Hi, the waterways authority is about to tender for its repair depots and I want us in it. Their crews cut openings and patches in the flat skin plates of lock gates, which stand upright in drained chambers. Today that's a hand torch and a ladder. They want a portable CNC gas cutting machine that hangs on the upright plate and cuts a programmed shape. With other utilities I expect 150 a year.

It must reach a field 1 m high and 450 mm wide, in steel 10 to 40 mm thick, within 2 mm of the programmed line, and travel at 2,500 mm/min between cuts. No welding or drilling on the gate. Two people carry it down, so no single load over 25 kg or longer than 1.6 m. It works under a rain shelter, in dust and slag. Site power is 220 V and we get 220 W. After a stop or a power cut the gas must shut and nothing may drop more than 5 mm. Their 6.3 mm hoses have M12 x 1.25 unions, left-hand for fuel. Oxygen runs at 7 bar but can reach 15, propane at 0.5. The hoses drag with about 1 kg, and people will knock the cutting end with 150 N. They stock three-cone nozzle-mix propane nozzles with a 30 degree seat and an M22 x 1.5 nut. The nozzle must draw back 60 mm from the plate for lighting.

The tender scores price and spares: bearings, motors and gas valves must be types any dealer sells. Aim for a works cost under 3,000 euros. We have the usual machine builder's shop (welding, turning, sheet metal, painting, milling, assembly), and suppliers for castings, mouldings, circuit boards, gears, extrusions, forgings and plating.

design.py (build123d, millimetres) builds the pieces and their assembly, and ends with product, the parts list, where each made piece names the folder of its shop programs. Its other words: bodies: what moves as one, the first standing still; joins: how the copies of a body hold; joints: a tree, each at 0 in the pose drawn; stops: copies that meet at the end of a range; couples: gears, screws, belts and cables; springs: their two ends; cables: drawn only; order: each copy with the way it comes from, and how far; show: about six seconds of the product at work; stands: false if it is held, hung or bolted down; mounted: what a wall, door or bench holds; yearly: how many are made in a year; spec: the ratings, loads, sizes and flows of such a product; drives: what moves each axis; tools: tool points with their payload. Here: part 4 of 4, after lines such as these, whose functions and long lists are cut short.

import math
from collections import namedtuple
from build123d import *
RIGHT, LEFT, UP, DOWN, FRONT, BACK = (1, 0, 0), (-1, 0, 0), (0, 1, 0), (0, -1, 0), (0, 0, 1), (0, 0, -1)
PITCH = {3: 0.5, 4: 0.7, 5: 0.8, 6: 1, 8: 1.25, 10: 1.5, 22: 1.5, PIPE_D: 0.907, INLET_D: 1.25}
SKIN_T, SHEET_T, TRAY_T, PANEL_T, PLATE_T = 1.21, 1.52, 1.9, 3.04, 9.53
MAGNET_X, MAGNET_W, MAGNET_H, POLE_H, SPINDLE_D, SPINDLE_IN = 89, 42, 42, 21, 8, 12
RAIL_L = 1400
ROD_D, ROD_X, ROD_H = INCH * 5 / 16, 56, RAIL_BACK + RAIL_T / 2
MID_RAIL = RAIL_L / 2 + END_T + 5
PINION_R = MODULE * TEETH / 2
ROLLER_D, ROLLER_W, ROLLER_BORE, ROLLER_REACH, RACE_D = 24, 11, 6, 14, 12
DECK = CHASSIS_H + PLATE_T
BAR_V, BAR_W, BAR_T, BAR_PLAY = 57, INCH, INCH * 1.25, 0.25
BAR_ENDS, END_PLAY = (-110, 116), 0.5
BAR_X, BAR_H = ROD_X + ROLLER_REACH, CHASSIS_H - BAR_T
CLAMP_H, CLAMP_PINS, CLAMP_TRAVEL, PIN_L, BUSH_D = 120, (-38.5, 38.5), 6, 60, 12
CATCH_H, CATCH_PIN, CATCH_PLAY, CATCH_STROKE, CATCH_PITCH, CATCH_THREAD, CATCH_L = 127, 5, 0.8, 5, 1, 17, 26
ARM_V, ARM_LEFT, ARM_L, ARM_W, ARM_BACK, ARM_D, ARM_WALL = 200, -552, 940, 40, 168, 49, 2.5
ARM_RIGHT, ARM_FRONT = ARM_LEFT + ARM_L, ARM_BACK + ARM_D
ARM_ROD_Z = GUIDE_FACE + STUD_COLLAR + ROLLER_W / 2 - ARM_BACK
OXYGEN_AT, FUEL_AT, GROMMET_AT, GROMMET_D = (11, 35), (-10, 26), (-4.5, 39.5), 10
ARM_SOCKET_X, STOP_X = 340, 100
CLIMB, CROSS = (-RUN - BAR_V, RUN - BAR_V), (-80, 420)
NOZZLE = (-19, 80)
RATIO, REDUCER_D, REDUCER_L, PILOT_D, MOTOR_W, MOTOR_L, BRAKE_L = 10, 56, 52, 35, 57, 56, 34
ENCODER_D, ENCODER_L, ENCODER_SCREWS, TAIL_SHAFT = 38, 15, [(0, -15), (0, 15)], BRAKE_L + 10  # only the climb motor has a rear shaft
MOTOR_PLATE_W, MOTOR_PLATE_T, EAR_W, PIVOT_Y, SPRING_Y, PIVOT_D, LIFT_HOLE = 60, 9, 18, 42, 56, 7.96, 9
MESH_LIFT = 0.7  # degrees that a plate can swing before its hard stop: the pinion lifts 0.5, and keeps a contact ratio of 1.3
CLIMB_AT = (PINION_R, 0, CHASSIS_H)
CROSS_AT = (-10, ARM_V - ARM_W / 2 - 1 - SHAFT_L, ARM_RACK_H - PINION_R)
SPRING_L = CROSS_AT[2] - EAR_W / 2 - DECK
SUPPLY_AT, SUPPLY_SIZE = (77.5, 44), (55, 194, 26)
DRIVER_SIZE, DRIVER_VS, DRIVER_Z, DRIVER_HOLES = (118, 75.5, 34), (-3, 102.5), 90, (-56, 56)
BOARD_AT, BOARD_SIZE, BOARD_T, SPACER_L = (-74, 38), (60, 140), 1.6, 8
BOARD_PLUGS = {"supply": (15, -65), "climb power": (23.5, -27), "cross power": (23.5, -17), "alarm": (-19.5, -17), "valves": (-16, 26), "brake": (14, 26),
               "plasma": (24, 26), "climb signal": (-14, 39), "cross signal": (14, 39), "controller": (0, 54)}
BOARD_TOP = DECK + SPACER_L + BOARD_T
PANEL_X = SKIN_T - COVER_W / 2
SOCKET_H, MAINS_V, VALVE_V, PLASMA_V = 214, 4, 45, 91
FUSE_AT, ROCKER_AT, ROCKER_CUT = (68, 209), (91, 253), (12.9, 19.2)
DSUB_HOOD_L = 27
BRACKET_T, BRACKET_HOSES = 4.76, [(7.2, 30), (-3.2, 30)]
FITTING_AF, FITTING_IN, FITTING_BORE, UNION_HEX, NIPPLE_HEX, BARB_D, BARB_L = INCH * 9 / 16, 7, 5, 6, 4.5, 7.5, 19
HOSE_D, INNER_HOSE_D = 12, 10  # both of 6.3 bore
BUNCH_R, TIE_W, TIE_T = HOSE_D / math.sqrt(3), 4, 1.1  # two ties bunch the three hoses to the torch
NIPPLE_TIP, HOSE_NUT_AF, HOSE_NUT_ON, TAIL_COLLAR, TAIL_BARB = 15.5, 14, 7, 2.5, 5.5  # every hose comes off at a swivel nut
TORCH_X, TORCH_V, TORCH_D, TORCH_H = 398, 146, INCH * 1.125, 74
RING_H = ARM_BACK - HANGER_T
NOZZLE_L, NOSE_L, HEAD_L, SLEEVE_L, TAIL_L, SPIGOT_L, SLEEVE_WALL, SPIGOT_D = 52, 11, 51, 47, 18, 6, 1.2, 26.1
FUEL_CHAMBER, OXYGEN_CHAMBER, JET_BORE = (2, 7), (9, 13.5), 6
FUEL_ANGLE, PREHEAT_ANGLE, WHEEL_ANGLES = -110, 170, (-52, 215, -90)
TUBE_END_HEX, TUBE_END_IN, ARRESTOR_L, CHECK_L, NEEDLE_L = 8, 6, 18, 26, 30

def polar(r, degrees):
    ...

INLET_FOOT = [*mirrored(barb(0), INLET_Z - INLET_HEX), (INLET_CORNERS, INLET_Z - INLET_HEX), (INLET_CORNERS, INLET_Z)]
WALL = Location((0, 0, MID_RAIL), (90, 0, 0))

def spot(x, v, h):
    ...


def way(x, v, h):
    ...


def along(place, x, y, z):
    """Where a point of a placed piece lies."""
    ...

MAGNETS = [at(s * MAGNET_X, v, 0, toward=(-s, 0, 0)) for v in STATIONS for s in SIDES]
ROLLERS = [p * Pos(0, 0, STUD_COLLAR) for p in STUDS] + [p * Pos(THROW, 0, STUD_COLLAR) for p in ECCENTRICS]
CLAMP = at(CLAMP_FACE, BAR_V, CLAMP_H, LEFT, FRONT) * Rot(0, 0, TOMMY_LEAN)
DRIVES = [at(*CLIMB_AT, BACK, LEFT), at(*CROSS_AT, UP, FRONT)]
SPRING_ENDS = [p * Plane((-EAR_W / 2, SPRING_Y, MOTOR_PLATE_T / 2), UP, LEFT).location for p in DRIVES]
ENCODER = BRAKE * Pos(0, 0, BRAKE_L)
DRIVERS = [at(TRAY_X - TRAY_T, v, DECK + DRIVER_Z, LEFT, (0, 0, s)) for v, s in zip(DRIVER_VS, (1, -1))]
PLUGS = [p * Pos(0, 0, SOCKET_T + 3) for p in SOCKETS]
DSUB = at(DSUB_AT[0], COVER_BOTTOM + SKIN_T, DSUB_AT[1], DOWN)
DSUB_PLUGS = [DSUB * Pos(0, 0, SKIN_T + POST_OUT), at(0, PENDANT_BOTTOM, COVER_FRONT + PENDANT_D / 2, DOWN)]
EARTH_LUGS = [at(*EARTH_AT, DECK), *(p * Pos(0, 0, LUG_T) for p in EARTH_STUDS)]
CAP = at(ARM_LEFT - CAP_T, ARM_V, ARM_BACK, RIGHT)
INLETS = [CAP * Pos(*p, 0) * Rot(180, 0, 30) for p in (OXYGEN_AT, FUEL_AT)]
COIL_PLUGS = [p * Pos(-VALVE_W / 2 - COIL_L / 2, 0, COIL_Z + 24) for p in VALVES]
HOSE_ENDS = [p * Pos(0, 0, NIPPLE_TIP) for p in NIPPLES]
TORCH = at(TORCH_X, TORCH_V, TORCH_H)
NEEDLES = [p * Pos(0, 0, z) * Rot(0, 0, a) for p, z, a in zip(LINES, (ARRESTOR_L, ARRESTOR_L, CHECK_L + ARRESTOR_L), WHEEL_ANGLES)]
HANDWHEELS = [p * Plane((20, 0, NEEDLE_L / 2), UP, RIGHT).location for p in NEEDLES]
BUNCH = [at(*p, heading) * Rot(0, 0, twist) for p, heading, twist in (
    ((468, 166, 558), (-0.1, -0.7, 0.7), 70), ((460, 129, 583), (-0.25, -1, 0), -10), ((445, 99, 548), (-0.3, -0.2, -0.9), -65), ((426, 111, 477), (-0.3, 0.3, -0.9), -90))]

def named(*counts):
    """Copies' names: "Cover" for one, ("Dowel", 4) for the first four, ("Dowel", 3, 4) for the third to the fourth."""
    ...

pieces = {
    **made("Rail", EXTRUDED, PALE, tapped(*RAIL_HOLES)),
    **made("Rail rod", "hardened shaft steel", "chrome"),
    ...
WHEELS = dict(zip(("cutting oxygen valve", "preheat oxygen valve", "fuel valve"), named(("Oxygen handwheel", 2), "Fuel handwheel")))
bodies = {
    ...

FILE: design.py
    "arm": named(
        "Arm", ("Arm rod", 2), "Arm rack", ("Rack screw", 11, 15), ("Stop screw", 3, 4), "Arm cap", ("Cap screw", 3), "Oxygen inlet", "Fuel inlet", "Cord grip",
        "Arm socket", ("Socket screw", 13, 16), "Arm plug", "Valve bracket", ("Bracket screw", 4), "Hose grommet", "Manifold", "Gallery plug", ("Union", 3), ("Solenoid valve", 3),
        ("Valve coil", 3), ("Coil nut", 3), ("Coil plug", 3), ("Coil plug screw", 3), ("Union seal", 3), ("Union screw", 3), ("Hose nipple", 3), ("Fuel nipple", 2),
        ("Hose tail", 5), ("Hose nut", 3), ("Fuel nut", 2), ("Ferrule", 3), ("Inlet ferrule", 4), "Oxygen inlet nut", "Fuel inlet nut", "Hanger", ("Hanger screw", 2),
        "Swivel rod", "Swivel pin", "Swivel screw", "Swivel clip", "Torch ring", "Pinch bolt", "Wing nut", "Hose tie"),
    "torch": named(
        "Torch head", "Torch sleeve", "Torch tail", "Jet tube", ("Feed tube", 2), ("Preheat tube", 2), ("Tube end", 3), "Fuel check valve", ("Flashback arrestor", 3),
        ("Needle valve", 3), "Tube brace", ("Ferrule", 4, 6), "Nozzle", "Nozzle nut", ("Hose tie", 2, 2)),
    **{name: [wheel] for name, wheel in WHEELS.items()},
    **{f"magnet {k}": [f"Magnet spindle-{k}", f"Magnet knob-{k}"] for k in range(1, len(MAGNETS) + 1)},
    **{f"roller {k}": [f"Roller-{k}"] for k in range(1, 9)},
}


def hinge(name, on, place, offset=(0, 0, 0), moves=None, **more):
    return {"name": name, "type": "hinge", "on": on, "moves": moves or name, "at": along(place, *offset), "axis": list(place.z_axis.direction), **more}


def slide(name, on, moves, start, direction, limits, **more):
    return {"name": name, "type": "slide", "on": on, "moves": moves, "at": spot(*start), "axis": way(*direction), "range": list(limits), **more}


AXES, UNITS = ("climb", "cross"), [named("Reducer", "Reducer output", "Stator", "Rotor"), named("Cross reducer", "Cross reducer output", "Cross stator", "Cross rotor")]
PULLED = {"catch": CATCH_STROKE}
joints = [
    slide("climb", "frame", "carriage", (0, BAR_V, ROD_H), UP, CLIMB),
    slide("cross", "carriage", "arm", (0, ARM_V, ARM_BACK + ARM_ROD_Z), RIGHT, CROSS),
    slide("nozzle gap", "arm", "torch", (TORCH_X, TORCH_V, RING_H), FRONT, NOZZLE, comes_out=True, holds_by=["Torch ring-1", "Torch sleeve-1"]),
    slide("catch", "carriage", "catch", (-BAR_X, BAR_V + BAR_ENDS[1], CATCH_H), UP, (0, CATCH_STROKE)),
    slide("rail clamp", "carriage", "clamp bar", (-BAR_X, BAR_V, CLAMP_H), LEFT, (0, CLAMP_TRAVEL), after=PULLED),
    # the screw makes 1.6 turns more than this, to take up the disc springs
    hinge("clamp screw", "clamp bar", CLAMP, range=[0, 360 * CLAMP_TRAVEL / PITCH[10]], holds_by=["Clamp screw-1", "Side plate-1"], after=PULLED),
    *[hinge(f"{axis} mesh", "carriage", p, (0, -PIVOT_Y, 0), f"{axis} drive", range=[0, MESH_LIFT]) for axis, p in zip(AXES, DRIVES)],
    *[hinge(f"{axis} {part}", f"{axis} drive", p) for axis, p in zip(AXES, DRIVES) for part in ("pinion", "rotor")],
    *[hinge(f"roller {k}", "clamp bar" if k in (3, 4) else "carriage", p, (0, 0, ROLLER_W / 2)) for k, p in enumerate(ROLLERS, 1)],
    # the magnets are on as drawn, and off after a quarter turn
    *[hinge(f"magnet {k}", "frame", p, (0, 0, MAGNET_H), range=[0, 90], holds_by=[f"Magnet spindle-{k}", f"Magnet cap-{k}"]) for k, p in enumerate(MAGNETS, 1)],
    # the needle valves stand two turns open; their spindles rise a little as they turn
    *[hinge(name, "torch", p, range=[-720, 360], holds_by=[WHEELS[name], f"Needle valve-{k}"]) for k, (name, p) in enumerate(zip(WHEELS, HANDWHEELS), 1)],
]
PINION_TURN = math.degrees(1 / PINION_R)  # degrees for each mm of travel
couples = [
    {"follows": "climb pinion", "drive": "climb", "ratio": -PINION_TURN, "between": ["Pinion-1", "Rail rack-1"]},
    {"follows": "cross pinion", "drive": "cross", "ratio": PINION_TURN, "between": ["Pinion-2", "Arm rack-1"]},
    *[{"follows": f"{axis} rotor", "drive": f"{axis} pinion", "ratio": RATIO, "between": [rotor, output], "unit": True} for axis, (_, output, _, rotor) in zip(AXES, UNITS)],
    {"follows": "rail clamp", "drive": "clamp screw", "ratio": PITCH[10] / 360, "between": ["Side plate-1", "Clamp screw-1"]},
    *[{"follows": f"roller {k}", "drive": "climb" if k < 5 else "cross", "friction": True, "between": [f"Roller-{k}", rod]}
      for k, rod in enumerate(["Rail rod-2"] * 2 + ["Rail rod-1"] * 2 + ["Arm rod-1"] * 2 + ["Arm rod-2"] * 2, 1)],
]
# Thread locker secures the pivot screws, the rail rollers' studs, the flange, set and stop screws, the spring plug and the tether eyes.
joins = [
    # The rollers' preload seats the rods, and the end plates, the cap and the bracket keep them from walking.
    *[[rod, "Rail-1", "press"] for rod in named(("Rail rod", 2))],
    *[[rod, "Arm-1", "press"] for rod in named(("Arm rod", 2))],
    *[[f"Magnet knob-{k}", f"Magnet spindle-{k}", "snap"] for k in range(1, len(MAGNETS) + 1)],
    *[[f"Guide bush-{k}", "Side plate-1", "press"] for k in (1, 2)],
    *[[f"Guide pin-{k}", "Clamp bar-1", "press"] for k in (1, 2)],
    *[[dowel, "Chassis-1", "press"] for dowel in named(("Dowel", 4), ("Side dowel", 2))],
    *[[nut, "Tray-1" if k < 4 else "Heat shield-1", "press"] for k, nut in enumerate(named(("Clinch nut", 6)))],
    ["Earth stud-1", "Panel-1", "weld"], ["Earth stud-2", "Cover-1", "weld"],
    ["Swivel rod-1", "Torch ring-1", "press"], ["Swivel pin-1", "Torch ring-1", "press"], ["Swivel pin-1", "Swivel rod-1", "press"],
    ["Spring peg-1", "Motor plate-1", "press"], ["Spring peg-2", "Motor plate-2", "press"],
    ["Swivel rod-1", "Hanger-1", "clamp"], ["Swivel clip-1", "Swivel rod-1", "snap"],
    ["Tommy bar-1", "Clamp screw-1", "press"], ["Clamp clip-1", "Clamp screw-1", "snap"],
    *[[wiper, "Hood-1", "glue"] for wiper in named(("Wiper", 2))], ["Hood seal-1", "Hood-1", "glue"],
    ["Mains switch-1", "Panel-1", "snap"], ["Socket cap-1", "Plasma socket-1", "press"], ["Cord grip-1", "Arm cap-1", "snap"], ["Hose grommet-1", "Valve bracket-1", "snap"],
    ["Controller-1", "Left cradle-1", "rests"], ["Controller-1", "Right cradle-1", "rests"],
    # each ferrule is crimped over its hose, which lies between it and the barb
    *[[*pair, "crimp"] for pair in zip(named(("Ferrule", 6), ("Inlet ferrule", 4)), named(("Hose tail", 3), ("Needle valve", 3), ("Hose tail", 4, 5), "Oxygen inlet", "Fuel inlet"))],
    ["Torch sleeve-1", "Torch head-1", "solder"], ["Torch sleeve-1", "Torch tail-1", "solder"],
    *[[tube, other, "solder"] for tube in named("Jet tube", ("Feed tube", 2)) for other in ("Torch head-1", "Torch tail-1")],
    *[[f"Preheat tube-{k}", f"Feed tube-{k}", "solder"] for k in (1, 2)],
    *[[tube, other, "solder"] for k, tube in enumerate(named("Jet tube", ("Preheat tube", 2)), 1) for other in ("Tube brace-1", f"Tube end-{k}")],
]


def put(source, travel, *counts, **more):
    """One step: the copies come from that side."""
    return {"put": [c for c in counts if c[0] == "@"] or named(*counts), "from": way(*source), "travel": travel, **more}


def steer(copy, *moves):
    """One step of several straight moves, listed from the place outward."""
    return {"put": [copy], "path": [way(*m) for m in moves]}


def first(*counts):
    return {"put": named(*counts)}


def one(name, k):
    return name, k, k


def rollers(source, low, high):
    return [put(source, 25, ("Roller race", low, high), ("Roller", low, high)), put(source, 15, ("Roller nut", low, high))]


def earth_steps(k, source):
    return [put(source, 15, one(name, n)) for name, n in (("Earth stud", k), ("Earth lug", k + 1), ("Earth washer", k + 1), ("Earth nut", k))]


def gearmotor_steps(k, shaft, side):
    return [{"put": UNITS[k - 1]}, put(side, 15, one("Key", k)), put(shaft, 30, one("Pinion", k)), put(UP if k == 1 else RIGHT, 10, one("Pinion screw", k))]


def valve_steps(k, nipple):
    """A valve is made up on the bench, and plugged into the manifold without turning."""
    steps = [first(one("Solenoid valve", k)), put(FRONT, 15, nipple), put(BACK, 15, one("Union", k)), put(BACK, 10, one("Union seal", k))]
    return [{"group": f"valve {k}", "steps": steps}, put(FRONT, 25, f"@valve {k}")]


def hose_end(k, nut, ferrule, source):
    """A hose is crimped to its tail on the bench."""
    return {"group": f"hose end {k}", "steps": [first(one("Hose tail", k)), put(source, 35, nut), put(source, 25, ferrule)]}


def inlet_steps(gas, ferrule):
    return [{"group": f"{gas} lead", "steps": [first(f"{gas} inlet"), put(RIGHT, 25, ferrule)]}, put(RIGHT, 35, f"@{gas} lead"), put(LEFT, 25, f"{gas} inlet nut")]


order = [
    {"group": "track", "steps": [
        first("Rail"), put(UP, RAIL_L + 10, ("Rail rod", 2)), put(FRONT, 20, "Rail rack"), put(FRONT, 20, ("Rack screw", 10)),
        put(BACK, 20, ("Bridge", 5)), put(FRONT, 35, ("Bridge screw", 10)), put(BACK, 15, ("Bridge nut", 10)),
        put(BACK, 30, ("Magnet poles", 10), ("Magnet cap", 10), ("Magnet spindle", 10)),
        put(FRONT, 15, ("Magnet screw", 30)), put(FRONT, 15, ("Magnet knob", 10)),
        put(DOWN, 20, "End plate"), put(UP, 20, one("End plate", 2)), put(DOWN, 25, ("End screw", 4)), put(UP, 25, ("End screw", 5, 8)),
        put(UP, 15, ("Buffer", 2), "Tether eye"), put(DOWN, 15, ("Buffer", 3, 4), "Tether nut"), put(DOWN, 15, ("Buffer screw", 2)), put(UP, 15, ("Buffer screw", 3, 4))]},
    {"put": ["@track"]},
    {"group": "carriage", "steps": [
        first("Chassis"), put(BACK, 20, ("Dowel", 2)), put(FRONT, 20, ("Dowel", 3, 4)),
        put(FRONT, 20, "Guide plate"), put(FRONT, 25, ("Guide screw", 4), ("Stop screw", 2), ("Roller stud", 5, 6), ("Eccentric stud", 2)),
        put(BACK, 20, ("Stud nut", 2)), *rollers(FRONT, 5, 8),
        {"group": "tray", "steps": [first("Tray"), put(RIGHT, 10, ("Clinch nut", 4))]},
        put(FRONT, 20, "@tray"), put(FRONT, 160, "Power supply"), put(FRONT, 20, ("Supply screw", 4)),
        put(LEFT, 30, ("Driver", 2), ("Driver terminals", 2)), put(LEFT, 15, ("Driver screw", 4)),
        {"group": "hood", "steps": [first("Hood"), put(RIGHT, 15, "Wiper"), put(LEFT, 15, one("Wiper", 2)), put(DOWN, 15, "Hood seal")]},
        put(FRONT, 140, "@hood"), put(LEFT, 15, ("Hood screw", 2)), put(RIGHT, 15, ("Hood screw", 5, 6)), put(UP, 15, ("Hood screw", 9, 10)),
        {"group": "arm", "steps": [
            first("Arm"), put(LEFT, ARM_L + 10, ("Arm rod", 2)), put(DOWN, 20, "Arm rack"), put(DOWN, 20, ("Rack screw", 11, 15)), put(BACK, 15, one("Stop screw", 4)),
            put(FRONT, 20, "Arm socket"), put(FRONT, 15, ("Socket screw", 13, 16)), put(RIGHT, 20, "Valve bracket"), put(RIGHT, 20, ("Bracket screw", 4))]},
        put(RIGHT, 700, "@arm"), put(BACK, 15, one("Stop screw", 3)),
        # a screwdriver turns each eccentric up to the arm, and holds it while its nut is tightened
        put(BACK, 30, ("Eccentric spacer", 2)), put(BACK, 20, ("Eccentric nut", 2)),
        {"group": "cross drive", "steps": [
            *gearmotor_steps(2, UP, FRONT), put(UP, 50, one("Motor plate", 2)), put(UP, 30, ("Flange screw", 5, 8)), put(BACK, 20, one("Spring peg", 2)),
            put(DOWN, 20, ("Drive post", 2)), put(UP, 25, ("Pivot screw", 3, 4))]},
        steer("@cross drive", (0, -12, 0), (-8, 0, 0), (0, 0, 40), (0, -25, 0), (0, 0, 150)), put(BACK, 30, ("Post screw", 4)),
        put(BACK, 45, one("Mesh spring", 2)), put(BACK, 25, "Spring plug"),
        {"group": "climb plate", "steps": [first("Motor plate"), put(RIGHT, 20, "Spring peg"), put(RIGHT, 20, "Mesh spring"), put(RIGHT, 15, "Spring cup")]},
        put(BACK, 20, "@climb plate"), put(BACK, 25, ("Pivot screw", 2)),
        {"group": "climb motor", "steps": [
            *gearmotor_steps(1, BACK, LEFT), put(FRONT, 55, "Brake", "Brake disc"), put(FRONT, 45, ("Brake screw", 3)),
            put(FRONT, 20, "Encoder", "Encoder disc"), put(FRONT, 25, ("Encoder screw", 2))]},
        put(FRONT, 200, "@climb motor"), put(BACK, 30, ("Flange screw", 4)),
        {"group": "fixed bar", "steps": [first("Fixed bar"), put(BACK, 20, ("Roller stud", 2)), *rollers(BACK, 1, 2)]},
        put(BACK, 20, "@fixed bar"), put(BACK, 45, ("Bar screw", 2)), put(RIGHT, 60, "Spring screw"),
        {"group": "catch", "steps": [first("Catch", "Catch pin"), put(DOWN, 25, "Catch nut"), put(DOWN, 15, one("Pinion guard", 2))]},
        put(BACK, 40, "@catch"), put(UP, 15, ("Guard screw", 3, 4)), put(UP, 20, one("Tether eye", 2)),
        {"group": "shield", "steps": [first("Heat shield"), put(LEFT, 10, ("Clinch nut", 5, 6))]},
        put(BACK, 20, "@shield"), put(BACK, 15, ("Shield screw", 3)), put(RIGHT, 15, ("Hood screw", 7, 8)),
        put(FRONT, 15, ("Board spacer", 4), "Earth lug"), put(FRONT, 20, "Interface board", "Earth washer"), put(FRONT, 15, ("Board screw", 4), "Earth screw")]},
    steer("@carriage", (4, 0, 0), (0, 0, 100)),
    {"group": "clamp", "steps": [
        first("Side plate"), put(RIGHT, 25, ("Guide bush", 2)),
        {"group": "clamp bar", "steps": [first("Clamp bar"), put(LEFT, 35, ("Guide pin", 2), "Clamp discs"), put(BACK, 20, ("Roller stud", 3, 4)), *rollers(BACK, 3, 4)]},
        put(RIGHT, 50, "@clamp bar"), put(LEFT, 80, "Clamp screw"),
        {"put": ["Tommy bar-1"], "from": list(CLAMP.y_axis.direction), "travel": 45}, {"put": ["Clamp clip-1"], "from": list(-CLAMP.x_axis.direction), "travel": 15}]},
    steer("@clamp", (0, -320, 0), (-100, 0, 0)), put(FRONT, 30, ("Side dowel", 2)), put(FRONT, 30, ("Side screw", 3)), put(LEFT, 15, ("Hood screw", 3, 4)),
    put(DOWN, 15, "Pinion guard"), put(DOWN, 15, ("Guard screw", 2)),
    # the cap draws its two hoses, with their tails and nuts on, through the arm and the bracket's window
    {"group": "cap", "steps": [first("Arm cap"), put(LEFT, 15, "Cord grip"), *inlet_steps("Oxygen", one("Inlet ferrule", 3)), *inlet_steps("Fuel", one("Inlet ferrule", 4))]},
    put(LEFT, 30, "@cap"), put(LEFT, 25, ("Cap screw", 3)), put(RIGHT, 20, "Hose grommet"),
    {"group": "cover", "steps": [
        first("Cover"), *earth_steps(2, BACK),
        {"group": "panel", "steps": [
            first("Panel"), *earth_steps(1, RIGHT), put(LEFT, 25, "Mains socket", "Valve socket", "Plasma socket", "Mains switch"), put(LEFT, 15, ("Socket screw", 12)),
            put(LEFT, 35, "Fuse holder"), put(RIGHT, 35, "Fuse nut"), put(LEFT, 15, "Socket cap")]},
        put(RIGHT, 35, "@panel"), put(LEFT, 15, ("Panel screw", 4)), put(UP, 15, "Controller socket"), put(DOWN, 15, ("Jack post", 2)),
        put(FRONT, 15, "Left cradle", "Right cradle"), put(FRONT, 15, ("Cradle screw", 4)), put(BACK, 15, ("Cradle nut", 4))]},

    put(FRONT, 180, "@cover"), put(LEFT, 15, ("Cover screw", 2)), put(RIGHT, 15, ("Cover screw", 3, 4)),
    {"group": "valves", "steps": [
        first("Manifold"), put(UP, 15, "Gallery plug"), put(LEFT, 15, one("Hose nipple", 3)), put(LEFT, 15, one("Fuel nipple", 2)),
        *valve_steps(1, "Hose nipple"), *valve_steps(2, one("Hose nipple", 2)), *valve_steps(3, "Fuel nipple"), put(RIGHT, 15, ("Union screw", 3)),
        put(LEFT, 40, ("Valve coil", 3), ("Coil plug", 3), ("Coil plug screw", 3)), put(LEFT, 15, ("Coil nut", 3))]},
    put(FRONT, 50, "@valves"),
    {"group": "holder", "steps": [
        first("Torch ring"), put(RIGHT, 30, "Swivel rod"), put(FRONT, 25, "Swivel pin"), put(RIGHT, 30, "Hanger"), put(DOWN, 25, "Swivel clip"), put(FRONT, 25, "Swivel screw"),
        put(LEFT, 50, "Pinch bolt"), put(RIGHT, 15, "Wing nut")]},
    put(BACK, 25, "@holder"), put(BACK, 35, ("Hanger screw", 2)),
    hose_end(4, one("Hose nut", 3), "Inlet ferrule", LEFT), steer("@hose end 4", (-12, 0, 0), (0, 70, 0)),
    hose_end(5, one("Fuel nut", 2), one("Inlet ferrule", 2), LEFT), steer("@hose end 5", (-12, 0, 0), (0, -70, 0)),
    {"group": "torch", "steps": [
        first("Torch head"), put(FRONT, 45, ("Feed tube", 2)), put(FRONT, 20, "Jet tube"),  # brazed and leak-tested at this step
        put(FRONT, 130, "Torch sleeve"), put(FRONT, 90, "Torch tail"), put(FRONT, 15, ("Preheat tube", 2)), put(FRONT, 15, "Tube brace"), put(FRONT, 15, ("Tube end", 3)),
        put(FRONT, 15, "Flashback arrestor"), put(FRONT, 15, one("Flashback arrestor", 2)), put(FRONT, 15, "Fuel check valve"), put(FRONT, 15, one("Flashback arrestor", 3)),
        *(put(FRONT, 30, one("Needle valve", k), wheel) for k, wheel in enumerate(("Oxygen handwheel", one("Oxygen handwheel", 2), "Fuel handwheel"), 1)),
        put(FRONT, 25, ("Ferrule", 4, 6))]},
    put(FRONT, 130, "@torch"), put(BACK, 18, "Nozzle"), put(BACK, 45, "Nozzle nut"),
    *(step for k, nut in enumerate(("Hose nut", one("Hose nut", 2), "Fuel nut"), 1) for step in (hose_end(k, nut, one("Ferrule", k), FRONT), put(FRONT, 15, f"@hose end {k}"))),
    {"put": named(("Hose tie", 2)), "in_place": "tied"},
    put(UP, 110, "Controller", "Screen", ("Keypad key", 24), "USB flap", "Stop button", "Start button", "Pause button"),
    put(DOWN, 15, ("Controller plug", 2)), put(DOWN, 40, ("Thumb screw", 4)), put(LEFT, 15, "Mains plug", "Valve plug"), put(FRONT, 15, "Arm plug"),
]


def cable(d, finish, *runs):
    """runs: a body's name, then the points on it as (x, v, h) or (x, v, h, direction)."""
    through = []
    for run in runs:
        if isinstance(run, str):
            body = run
        else:
            through.append([body, spot(*run[:3]), *([way(*run[3])] if len(run) > 3 else [])])
    return {"d": d, "finish": finish, "through": through}


def end_of(place, x, y, z, direction):
    """A point of a placed piece, as a cable's point."""
    return *(WALL.inverse() * place * Pos(x, y, z)).position, direction


def in_bunch(k, places):
    """The points of hose k in the bunch."""
    return [end_of(p, *polar(BUNCH_R, -120 * k), 0, tuple((WALL.inverse() * p).z_axis.direction)) for p in places]


def board(plug, direction=FRONT):
    return BOARD_AT[0] + BOARD_PLUGS[plug][0], BOARD_AT[1] + BOARD_PLUGS[plug][1], BOARD_TOP, direction


def terminal(k, x):
    """Where a wire enters driver k."""
    return end_of(DRIVERS[k], x, DRIVER_SIZE[1] / 2, 21, (DOWN, UP)[k])


PANEL_IN = PANEL_X + 10
SUPPLY_TOP = DECK + TRAY_T + 14
MAINS_V_IN, SUPPLY_V_OUT = SUPPLY_AT[1] - 90, SUPPLY_AT[1] + 90
RUBBER, PALE_PVC, EARTH_PVC = "black rubber", "#ece8d8 plastic", "#9ac020 plastic"
COIL_LOOP = [p for k in range(3) for p in ((20 + 3 * k, -190 - 6 * k, 326 - 8 * k), (16 - 2 * k, -252 - 3 * k, 324 - 8 * k), (-16 - 14 * k, -289 + 9 * k, 322 - 8 * k),
                                           (-46 - 14 * k, -238 + 6 * k, 320 - 8 * k), (-38 - 10 * k, -168 - 3 * k, 318 - 8 * k), (-4, -141 - 4 * k, 314 - 8 * k))]
# Mains, 220 V 1.2 A: lead, round socket, T 3.15 A fuse and rocker switch in the live core, power supply; earth to the panel, the cover, the chassis and the supply.
# Rail 24 V, 8.4 A, from the power supply: interface board (J1), and from it the controller (0.25 A, over the DB25 lead).
# Rail 24 V drives, 3 A, behind relay K1 and a precharge resistor that relay K3 bridges: both drivers (1.4 A each; set to 1.7 A a phase).
# Rail 24 V coils, 1 A, behind K1 and relay K4: the brake (0.2 A, Q4), the three valves (0.25 A each, Q1 to Q3, over the arm cable) and the plasma start relay K2 (Q5).
# The coils of K1 and K4 are fed through the controller's stop button. A stop cuts the drives, and parts brake and valves from the supply and from the drivers,
# so that a sinking motor can't feed them. The relays stay off until the start button is pressed, and that works only if K1 has dropped.
# They also drop when the 24 V rail falls under 20.5 V, so that a mains failure sets the brake as a stop does.
# The climb driver reads the encoder (5 V, 50 mA, from the driver). Its alarm contact lies in K4's coil: a stall or a trip drops the brake and shuts the gas.
# Step, direction and enable run from the controller over the board to the drivers. The cross motor runs open loop; there are no other sensors, and no fans.
cables = [
    cable(8, RUBBER, "carriage", end_of(PLUGS[0], 0, 0, 52, LEFT), (-207, -36, 214, DOWN), (-211, -130, 214, DOWN), "frame", (-216, -560, 214, DOWN), (-270, 4 - MID_RAIL, 280, (-1, 0, 1)), (-420, 4 - MID_RAIL, 340, LEFT)),
    cable(7, RUBBER, "carriage", end_of(PLUGS[1], 0, 0, 38, LEFT), (-215, 40, 213, (-1, -0.35, 0)), "arm", (-470, -66, 212, LEFT), (-599, 31, 211), (-611, 110, 210, UP), (-594, 176, 209),
          end_of(CAP, *GROMMET_AT, -5, RIGHT), end_of(CAP, *GROMMET_AT, 30, RIGHT), (200, ARM_V - 5, 208.5, RIGHT), (ARM_SOCKET_X - 8, ARM_V, 210, RIGHT)),
    cable(5, PALE_PVC, "carriage", end_of(DSUB_PLUGS[1], 0, 0, DSUB_HOOD_L + 21, DOWN), (-2, -140, 328), *COIL_LOOP, (-30, -165, 290), (-80, -205, 292), (-118, -250, 296), (-96, -258, 280),
          (-50, -232, 235), (-20, -170, 180), end_of(DSUB_PLUGS[0], 0, 0, DSUB_HOOD_L + 21, UP)),
    *[cable(3.5, RUBBER, "arm", end_of(PLUGS[3], 0, 2 * s, 38, FRONT), bow, end_of(p, -26, 0, 14, RIGHT))
      for p, s, bow in zip(COIL_PLUGS, (1, 0, -1), ((368, 236, 284), (368, 212, 286), (366, 186, 284)))],
    *[cable(INNER_HOSE_D, RUBBER, "arm", end_of(inlet, 0, 0, INLET_FOOT[0][1], RIGHT), (ARM_LEFT + 90, ARM_V + y, ARM_BACK + z, RIGHT), (ARM_RIGHT - 10, ARM_V + y, ARM_BACK + z, RIGHT),
            (ARM_RIGHT + BRACKET_T, ARM_V + y, ARM_BACK + z, RIGHT), end_of(p, 0, 0, TAIL_BARB + BARB_L, RIGHT))
      for inlet, (y, z), p in zip(INLETS, BRACKET_HOSES, HOSE_ENDS[3:])],
    *[cable(HOSE_D, finish, "arm", end_of(HOSE_ENDS[k], 0, 0, TAIL_BARB + BARB_L, FRONT), *out, *in_bunch(k, BUNCH[:2]),
            "torch", *in_bunch(k, BUNCH[2:]), *back, end_of(NEEDLES[k], 0, 0, NEEDLE_L + BARB_L, BACK))
      for k, (finish, out, back) in enumerate((
          ("#26282a rubber", [(473, 248, 387), (475, 219, 475)], [(408, 141, 400)]),
          ("#2a7088 rubber", [(471, 226, 390), (473, 203, 478)], [(393, 139, 412), (382, 150, 362)]),
          ("#c22a62 rubber", [(468, 197, 427), (461, 189, 501)], [(417, 117, 430), (398, 126, 380)])))],
    cable(2.5, "brown plastic", "carriage", (PANEL_IN, MAINS_V + 4, SOCKET_H, RIGHT), (-84, 30, 214, UP), (-76, 58, 210, UP), (PANEL_X + 28, *FUSE_AT, LEFT)),
    cable(2.5, "brown plastic", "carriage", (PANEL_X + 20, FUSE_AT[0], FUSE_AT[1] + 4.5, FRONT), (-86, 78, 238), (PANEL_X + 17.1, ROCKER_AT[0], ROCKER_AT[1] - 2.5, LEFT)),
    # the wires between cover and chassis have loops, so that the cover can be lifted off while they are still connected
    cable(2.5, "brown plastic", "carriage", (PANEL_X + 17.1, ROCKER_AT[0], ROCKER_AT[1] + 2.5, RIGHT), (-70, 96, 294), (-36, 40, 297, DOWN), (-28, -30, 280), (10, -46, 215), (70, MAINS_V_IN, SUPPLY_TOP, BACK)),
    cable(2.5, "blue plastic", "carriage", (PANEL_IN, MAINS_V - 3, SOCKET_H + 3, RIGHT), (-86, -8, 240), (-70, -22, 292), (-36, -36, 272), (-20, -42, 215), (40, -42, 200, RIGHT), (66.5, MAINS_V_IN, SUPPLY_TOP, BACK)),
    cable(2.5, EARTH_PVC, "carriage", (PANEL_IN, MAINS_V - 3, SOCKET_H - 3, RIGHT), (-84, -22, 232), (-82, -30, 286), (-54, -36, 284), (-46, -44, 220, BACK), (-46, -46, 170, BACK), end_of(EARTH_LUGS[0], 15, 0, 2, LEFT)),
    cable(2.5, EARTH_PVC, "carriage", (PANEL_IN, MAINS_V - 5, SOCKET_H - 3, RIGHT), (-96, -16, 226), (-108, -14, 252), end_of(EARTH_LUGS[1], 15, 0, 2, UP)),
    cable(2.5, EARTH_PVC, "carriage", end_of(EARTH_LUGS[1], 11, 0, 4, RIGHT), (-94, 4, 270), (-88, 6, 294), end_of(EARTH_LUGS[2], 15, 0, 2, UP)),
    cable(2.5, EARTH_PVC, "carriage", end_of(EARTH_LUGS[0], 11, 0, 4, FRONT), (-50, -40, 190), (10, -38, 198, RIGHT), (63, MAINS_V_IN, SUPPLY_TOP, BACK)),
    cable(5, "red plastic", "carriage", (66, SUPPLY_V_OUT, SUPPLY_TOP, FRONT), (58, 112, 215), (10, 70, 226), (-40, 10, 226), (-56, -20, 206), board("supply", BACK)),
    cable(4, "red plastic", "carriage", board("climb power"), (-48, 28, 226), (0, 46, 236, RIGHT), (66, 54, 242, RIGHT), terminal(0, 0)),
    cable(4, "red plastic", "carriage", board("cross power"), (-52, 42, 220), (0, 54, 224, RIGHT), (66, 46, 232, RIGHT), terminal(1, 5)),
    cable(4, "grey plastic", "carriage", board("climb signal"), (-70, 72, 232), (0, 62, 262, RIGHT), (66, 54, 272, RIGHT), terminal(0, 32)),
    cable(4, "grey plastic", "carriage", board("cross signal"), (-50, 76, 220), (0, 68, 250, RIGHT), (66, 46, 262, RIGHT), terminal(1, -22)),
    cable(5, RUBBER, "carriage", terminal(0, -30)[:3] + (UP,), (68, 53, 214, LEFT), "climb drive", (CLIMB_AT[0] + MOTOR_W / 2, 12, 240, LEFT)),
    cable(5, RUBBER, "carriage", terminal(1, 38)[:3] + (DOWN,), (66, 46, 198, LEFT), "cross drive", (CROSS_AT[0] + MOTOR_W / 2, 46, 194, LEFT)),
    cable(3, RUBBER, "carriage", board("brake"), (-62, 40, 245), "climb drive", (CLIMB_AT[0] - REDUCER_D / 2, 0, 272, RIGHT)),
    cable(4, RUBBER, "carriage", terminal(0, 16)[:3] + (UP,), (72, 46, 268), (56, 20, 290), "climb drive", end_of(ENCODER, -ENCODER_D / 2, 0, ENCODER_L / 2, LEFT)),
    cable(3, "grey plastic", "carriage", board("alarm"), (-44, 36, 240), (0, 50, 280, RIGHT), (66, 56, 285, RIGHT), terminal(0, 42)),
    cable(5, "grey plastic", "carriage", board("valves"), (-80, 58, 200), (-80, 58, 268), (-72, 38, 288), (-62, 22, 262), (-74, 40, 220), (PANEL_IN, VALVE_V, SOCKET_H, LEFT)),
    cable(3, "grey plastic", "carriage", board("plasma"), (-50, 66, 200), (-52, 96, 275), (-68, 118, 284), (-74, 118, 240), (-88, 96, 216), (PANEL_IN, PLASMA_V, SOCKET_H, LEFT)),
    cable(6, "grey plastic", "carriage", board("controller"), (-66, 92, 222), (-54, 60, 262, DOWN), (-46, 0, 240), (-34, -20, 188), end_of(DSUB, -8, 0, -10, DOWN)),
]

# Oxygen runs from its inlet over a gallery to the cutting and the preheat valve, fuel gas to the third. The preheat needle valve throttles its oxygen to about 3 bar.
# The preheat gases stay apart up to their two chambers round the nozzle's cone; in the nozzle, jets of oxygen draw in the fuel gas.
flows = [
    *[{"of": gas, "bar": bar, "bore": 4, "in": along(HOSE_ENDS[inlet], 0, 0, TAIL_BARB + BARB_L - 1), "out": along(HOSE_ENDS[k], 0, 0, TAIL_BARB + BARB_L - 1)}
      for k, (gas, bar, inlet) in enumerate((("oxygen", 7, 3), ("oxygen", 7, 3), ("propane", 0.5, 4)))],
    *[{"of": gas, "bar": bar, "bore": bore, "in": along(p, 0, 0, NEEDLE_L + BARB_L - 1), "out": along(TORCH, *out)}
      for p, (gas, bar, bore, out) in zip(NEEDLES, (("oxygen", 7, 1.2, (0, 0, 1 - NOZZLE_L)), ("oxygen", 7, 2, (*polar(4.3, PREHEAT_ANGLE), sum(OXYGEN_CHAMBER) / 2)),
                                                    ("propane", 0.5, 1.5, (*polar(6, FUEL_ANGLE), sum(FUEL_CHAMBER) / 2))))],
]

product = {
    "name": "Wall-climbing portable CNC oxy-fuel cutter",
    "yearly": 150,
    "pieces": pieces,
    "bodies": bodies,
    "joins": joins,
    "joints": joints,
    "couples": couples,
    "stops": [{"joint": "rail clamp", "at": CLAMP_TRAVEL, "between": ["Clamp bar-1", "Guide bush-1"]},
              {"joint": "rail clamp", "at": 0, "between": ["Roller-3", "Rail rod-1"]},
              *[{"joint": "catch", "at": end, "between": ["Catch pin-1", "Catch-1"]} for end in (0, CATCH_STROKE)],
              {"joint": "climb", "at": CLIMB[0], "between": ["Roller-1", "Buffer-2"]},
              {"joint": "climb", "at": CLIMB[1], "between": ["Roller-2", "Buffer-3"]},
              *[{"joint": f"{axis} mesh", "at": 0, "between": [f"Motor plate-{k}", f"Pivot screw-{2 * k}"]} for k, axis in enumerate(AXES, 1)],
              {"joint": "nozzle gap", "at": NOZZLE[0], "between": ["Torch tail-1", "Torch ring-1"]}],
    "springs": [{"copy": f"Mesh spring-{k}", "from": ["carriage", along(p, 0, 0, SPRING_L)], "to": [f"{axis} drive", along(p, 0, 0, 0)]}
                for k, (axis, p) in enumerate(zip(AXES, SPRING_ENDS), 1)],
    # At 1.7 A a motor gives 0.66 N m at a crawl, and 0.55 at 400 rpm. Times 10 at 90%, on a 12 mm radius, that is 410 N at full speed,
    # and 500 N at a stall: the 6 N m that the reducer bears.
    "drives": [{"joint": axis, "by": unit[2:], "rated": 410, "peak": 500, "speed": 50, "brake": axis == "climb"} for axis, unit in zip(AXES, UNITS)],
    "tools": [{"on": "Nozzle-1", "at": along(TORCH, 0, 0, -NOZZLE_L), "payload_kg": 1}],  # the pull of the hoses
    "cables": cables,
    "order": order,
    "show": [{"move": {"nozzle gap": -16}, "seconds": 0.6}, {"move": {"cross": 300}, "seconds": 1.3}, {"move": {"climb": 330}, "seconds": 1.2},
             {"move": {"cross": 0, "climb": -260}, "seconds": 1.9}, {"move": {"climb": 0}, "seconds": 1}, {"move": {"nozzle gap": 0}, "seconds": 0.5}],
    "stands": False,
    "mounted": named(("Magnet poles", len(MAGNETS))),
    "spec": {"grams": 29000,
             "volts": 220, "watts": 220, "flows": flows,
             "mates": [["Oxygen inlet-1", "M12x1.25"], ["Fuel inlet-1", "M12x1.25"]],
             "loads": [{"in": "Manifold-1", "bar": 15},  # the highest supply pressure, and a hand's knock on the torch and on the arm's end
                       {"on": "Nozzle nut-1", "newtons": 150, "way": way(*RIGHT)}, {"on": "Manifold-1", "newtons": 150, "way": way(*DOWN)}]},
}
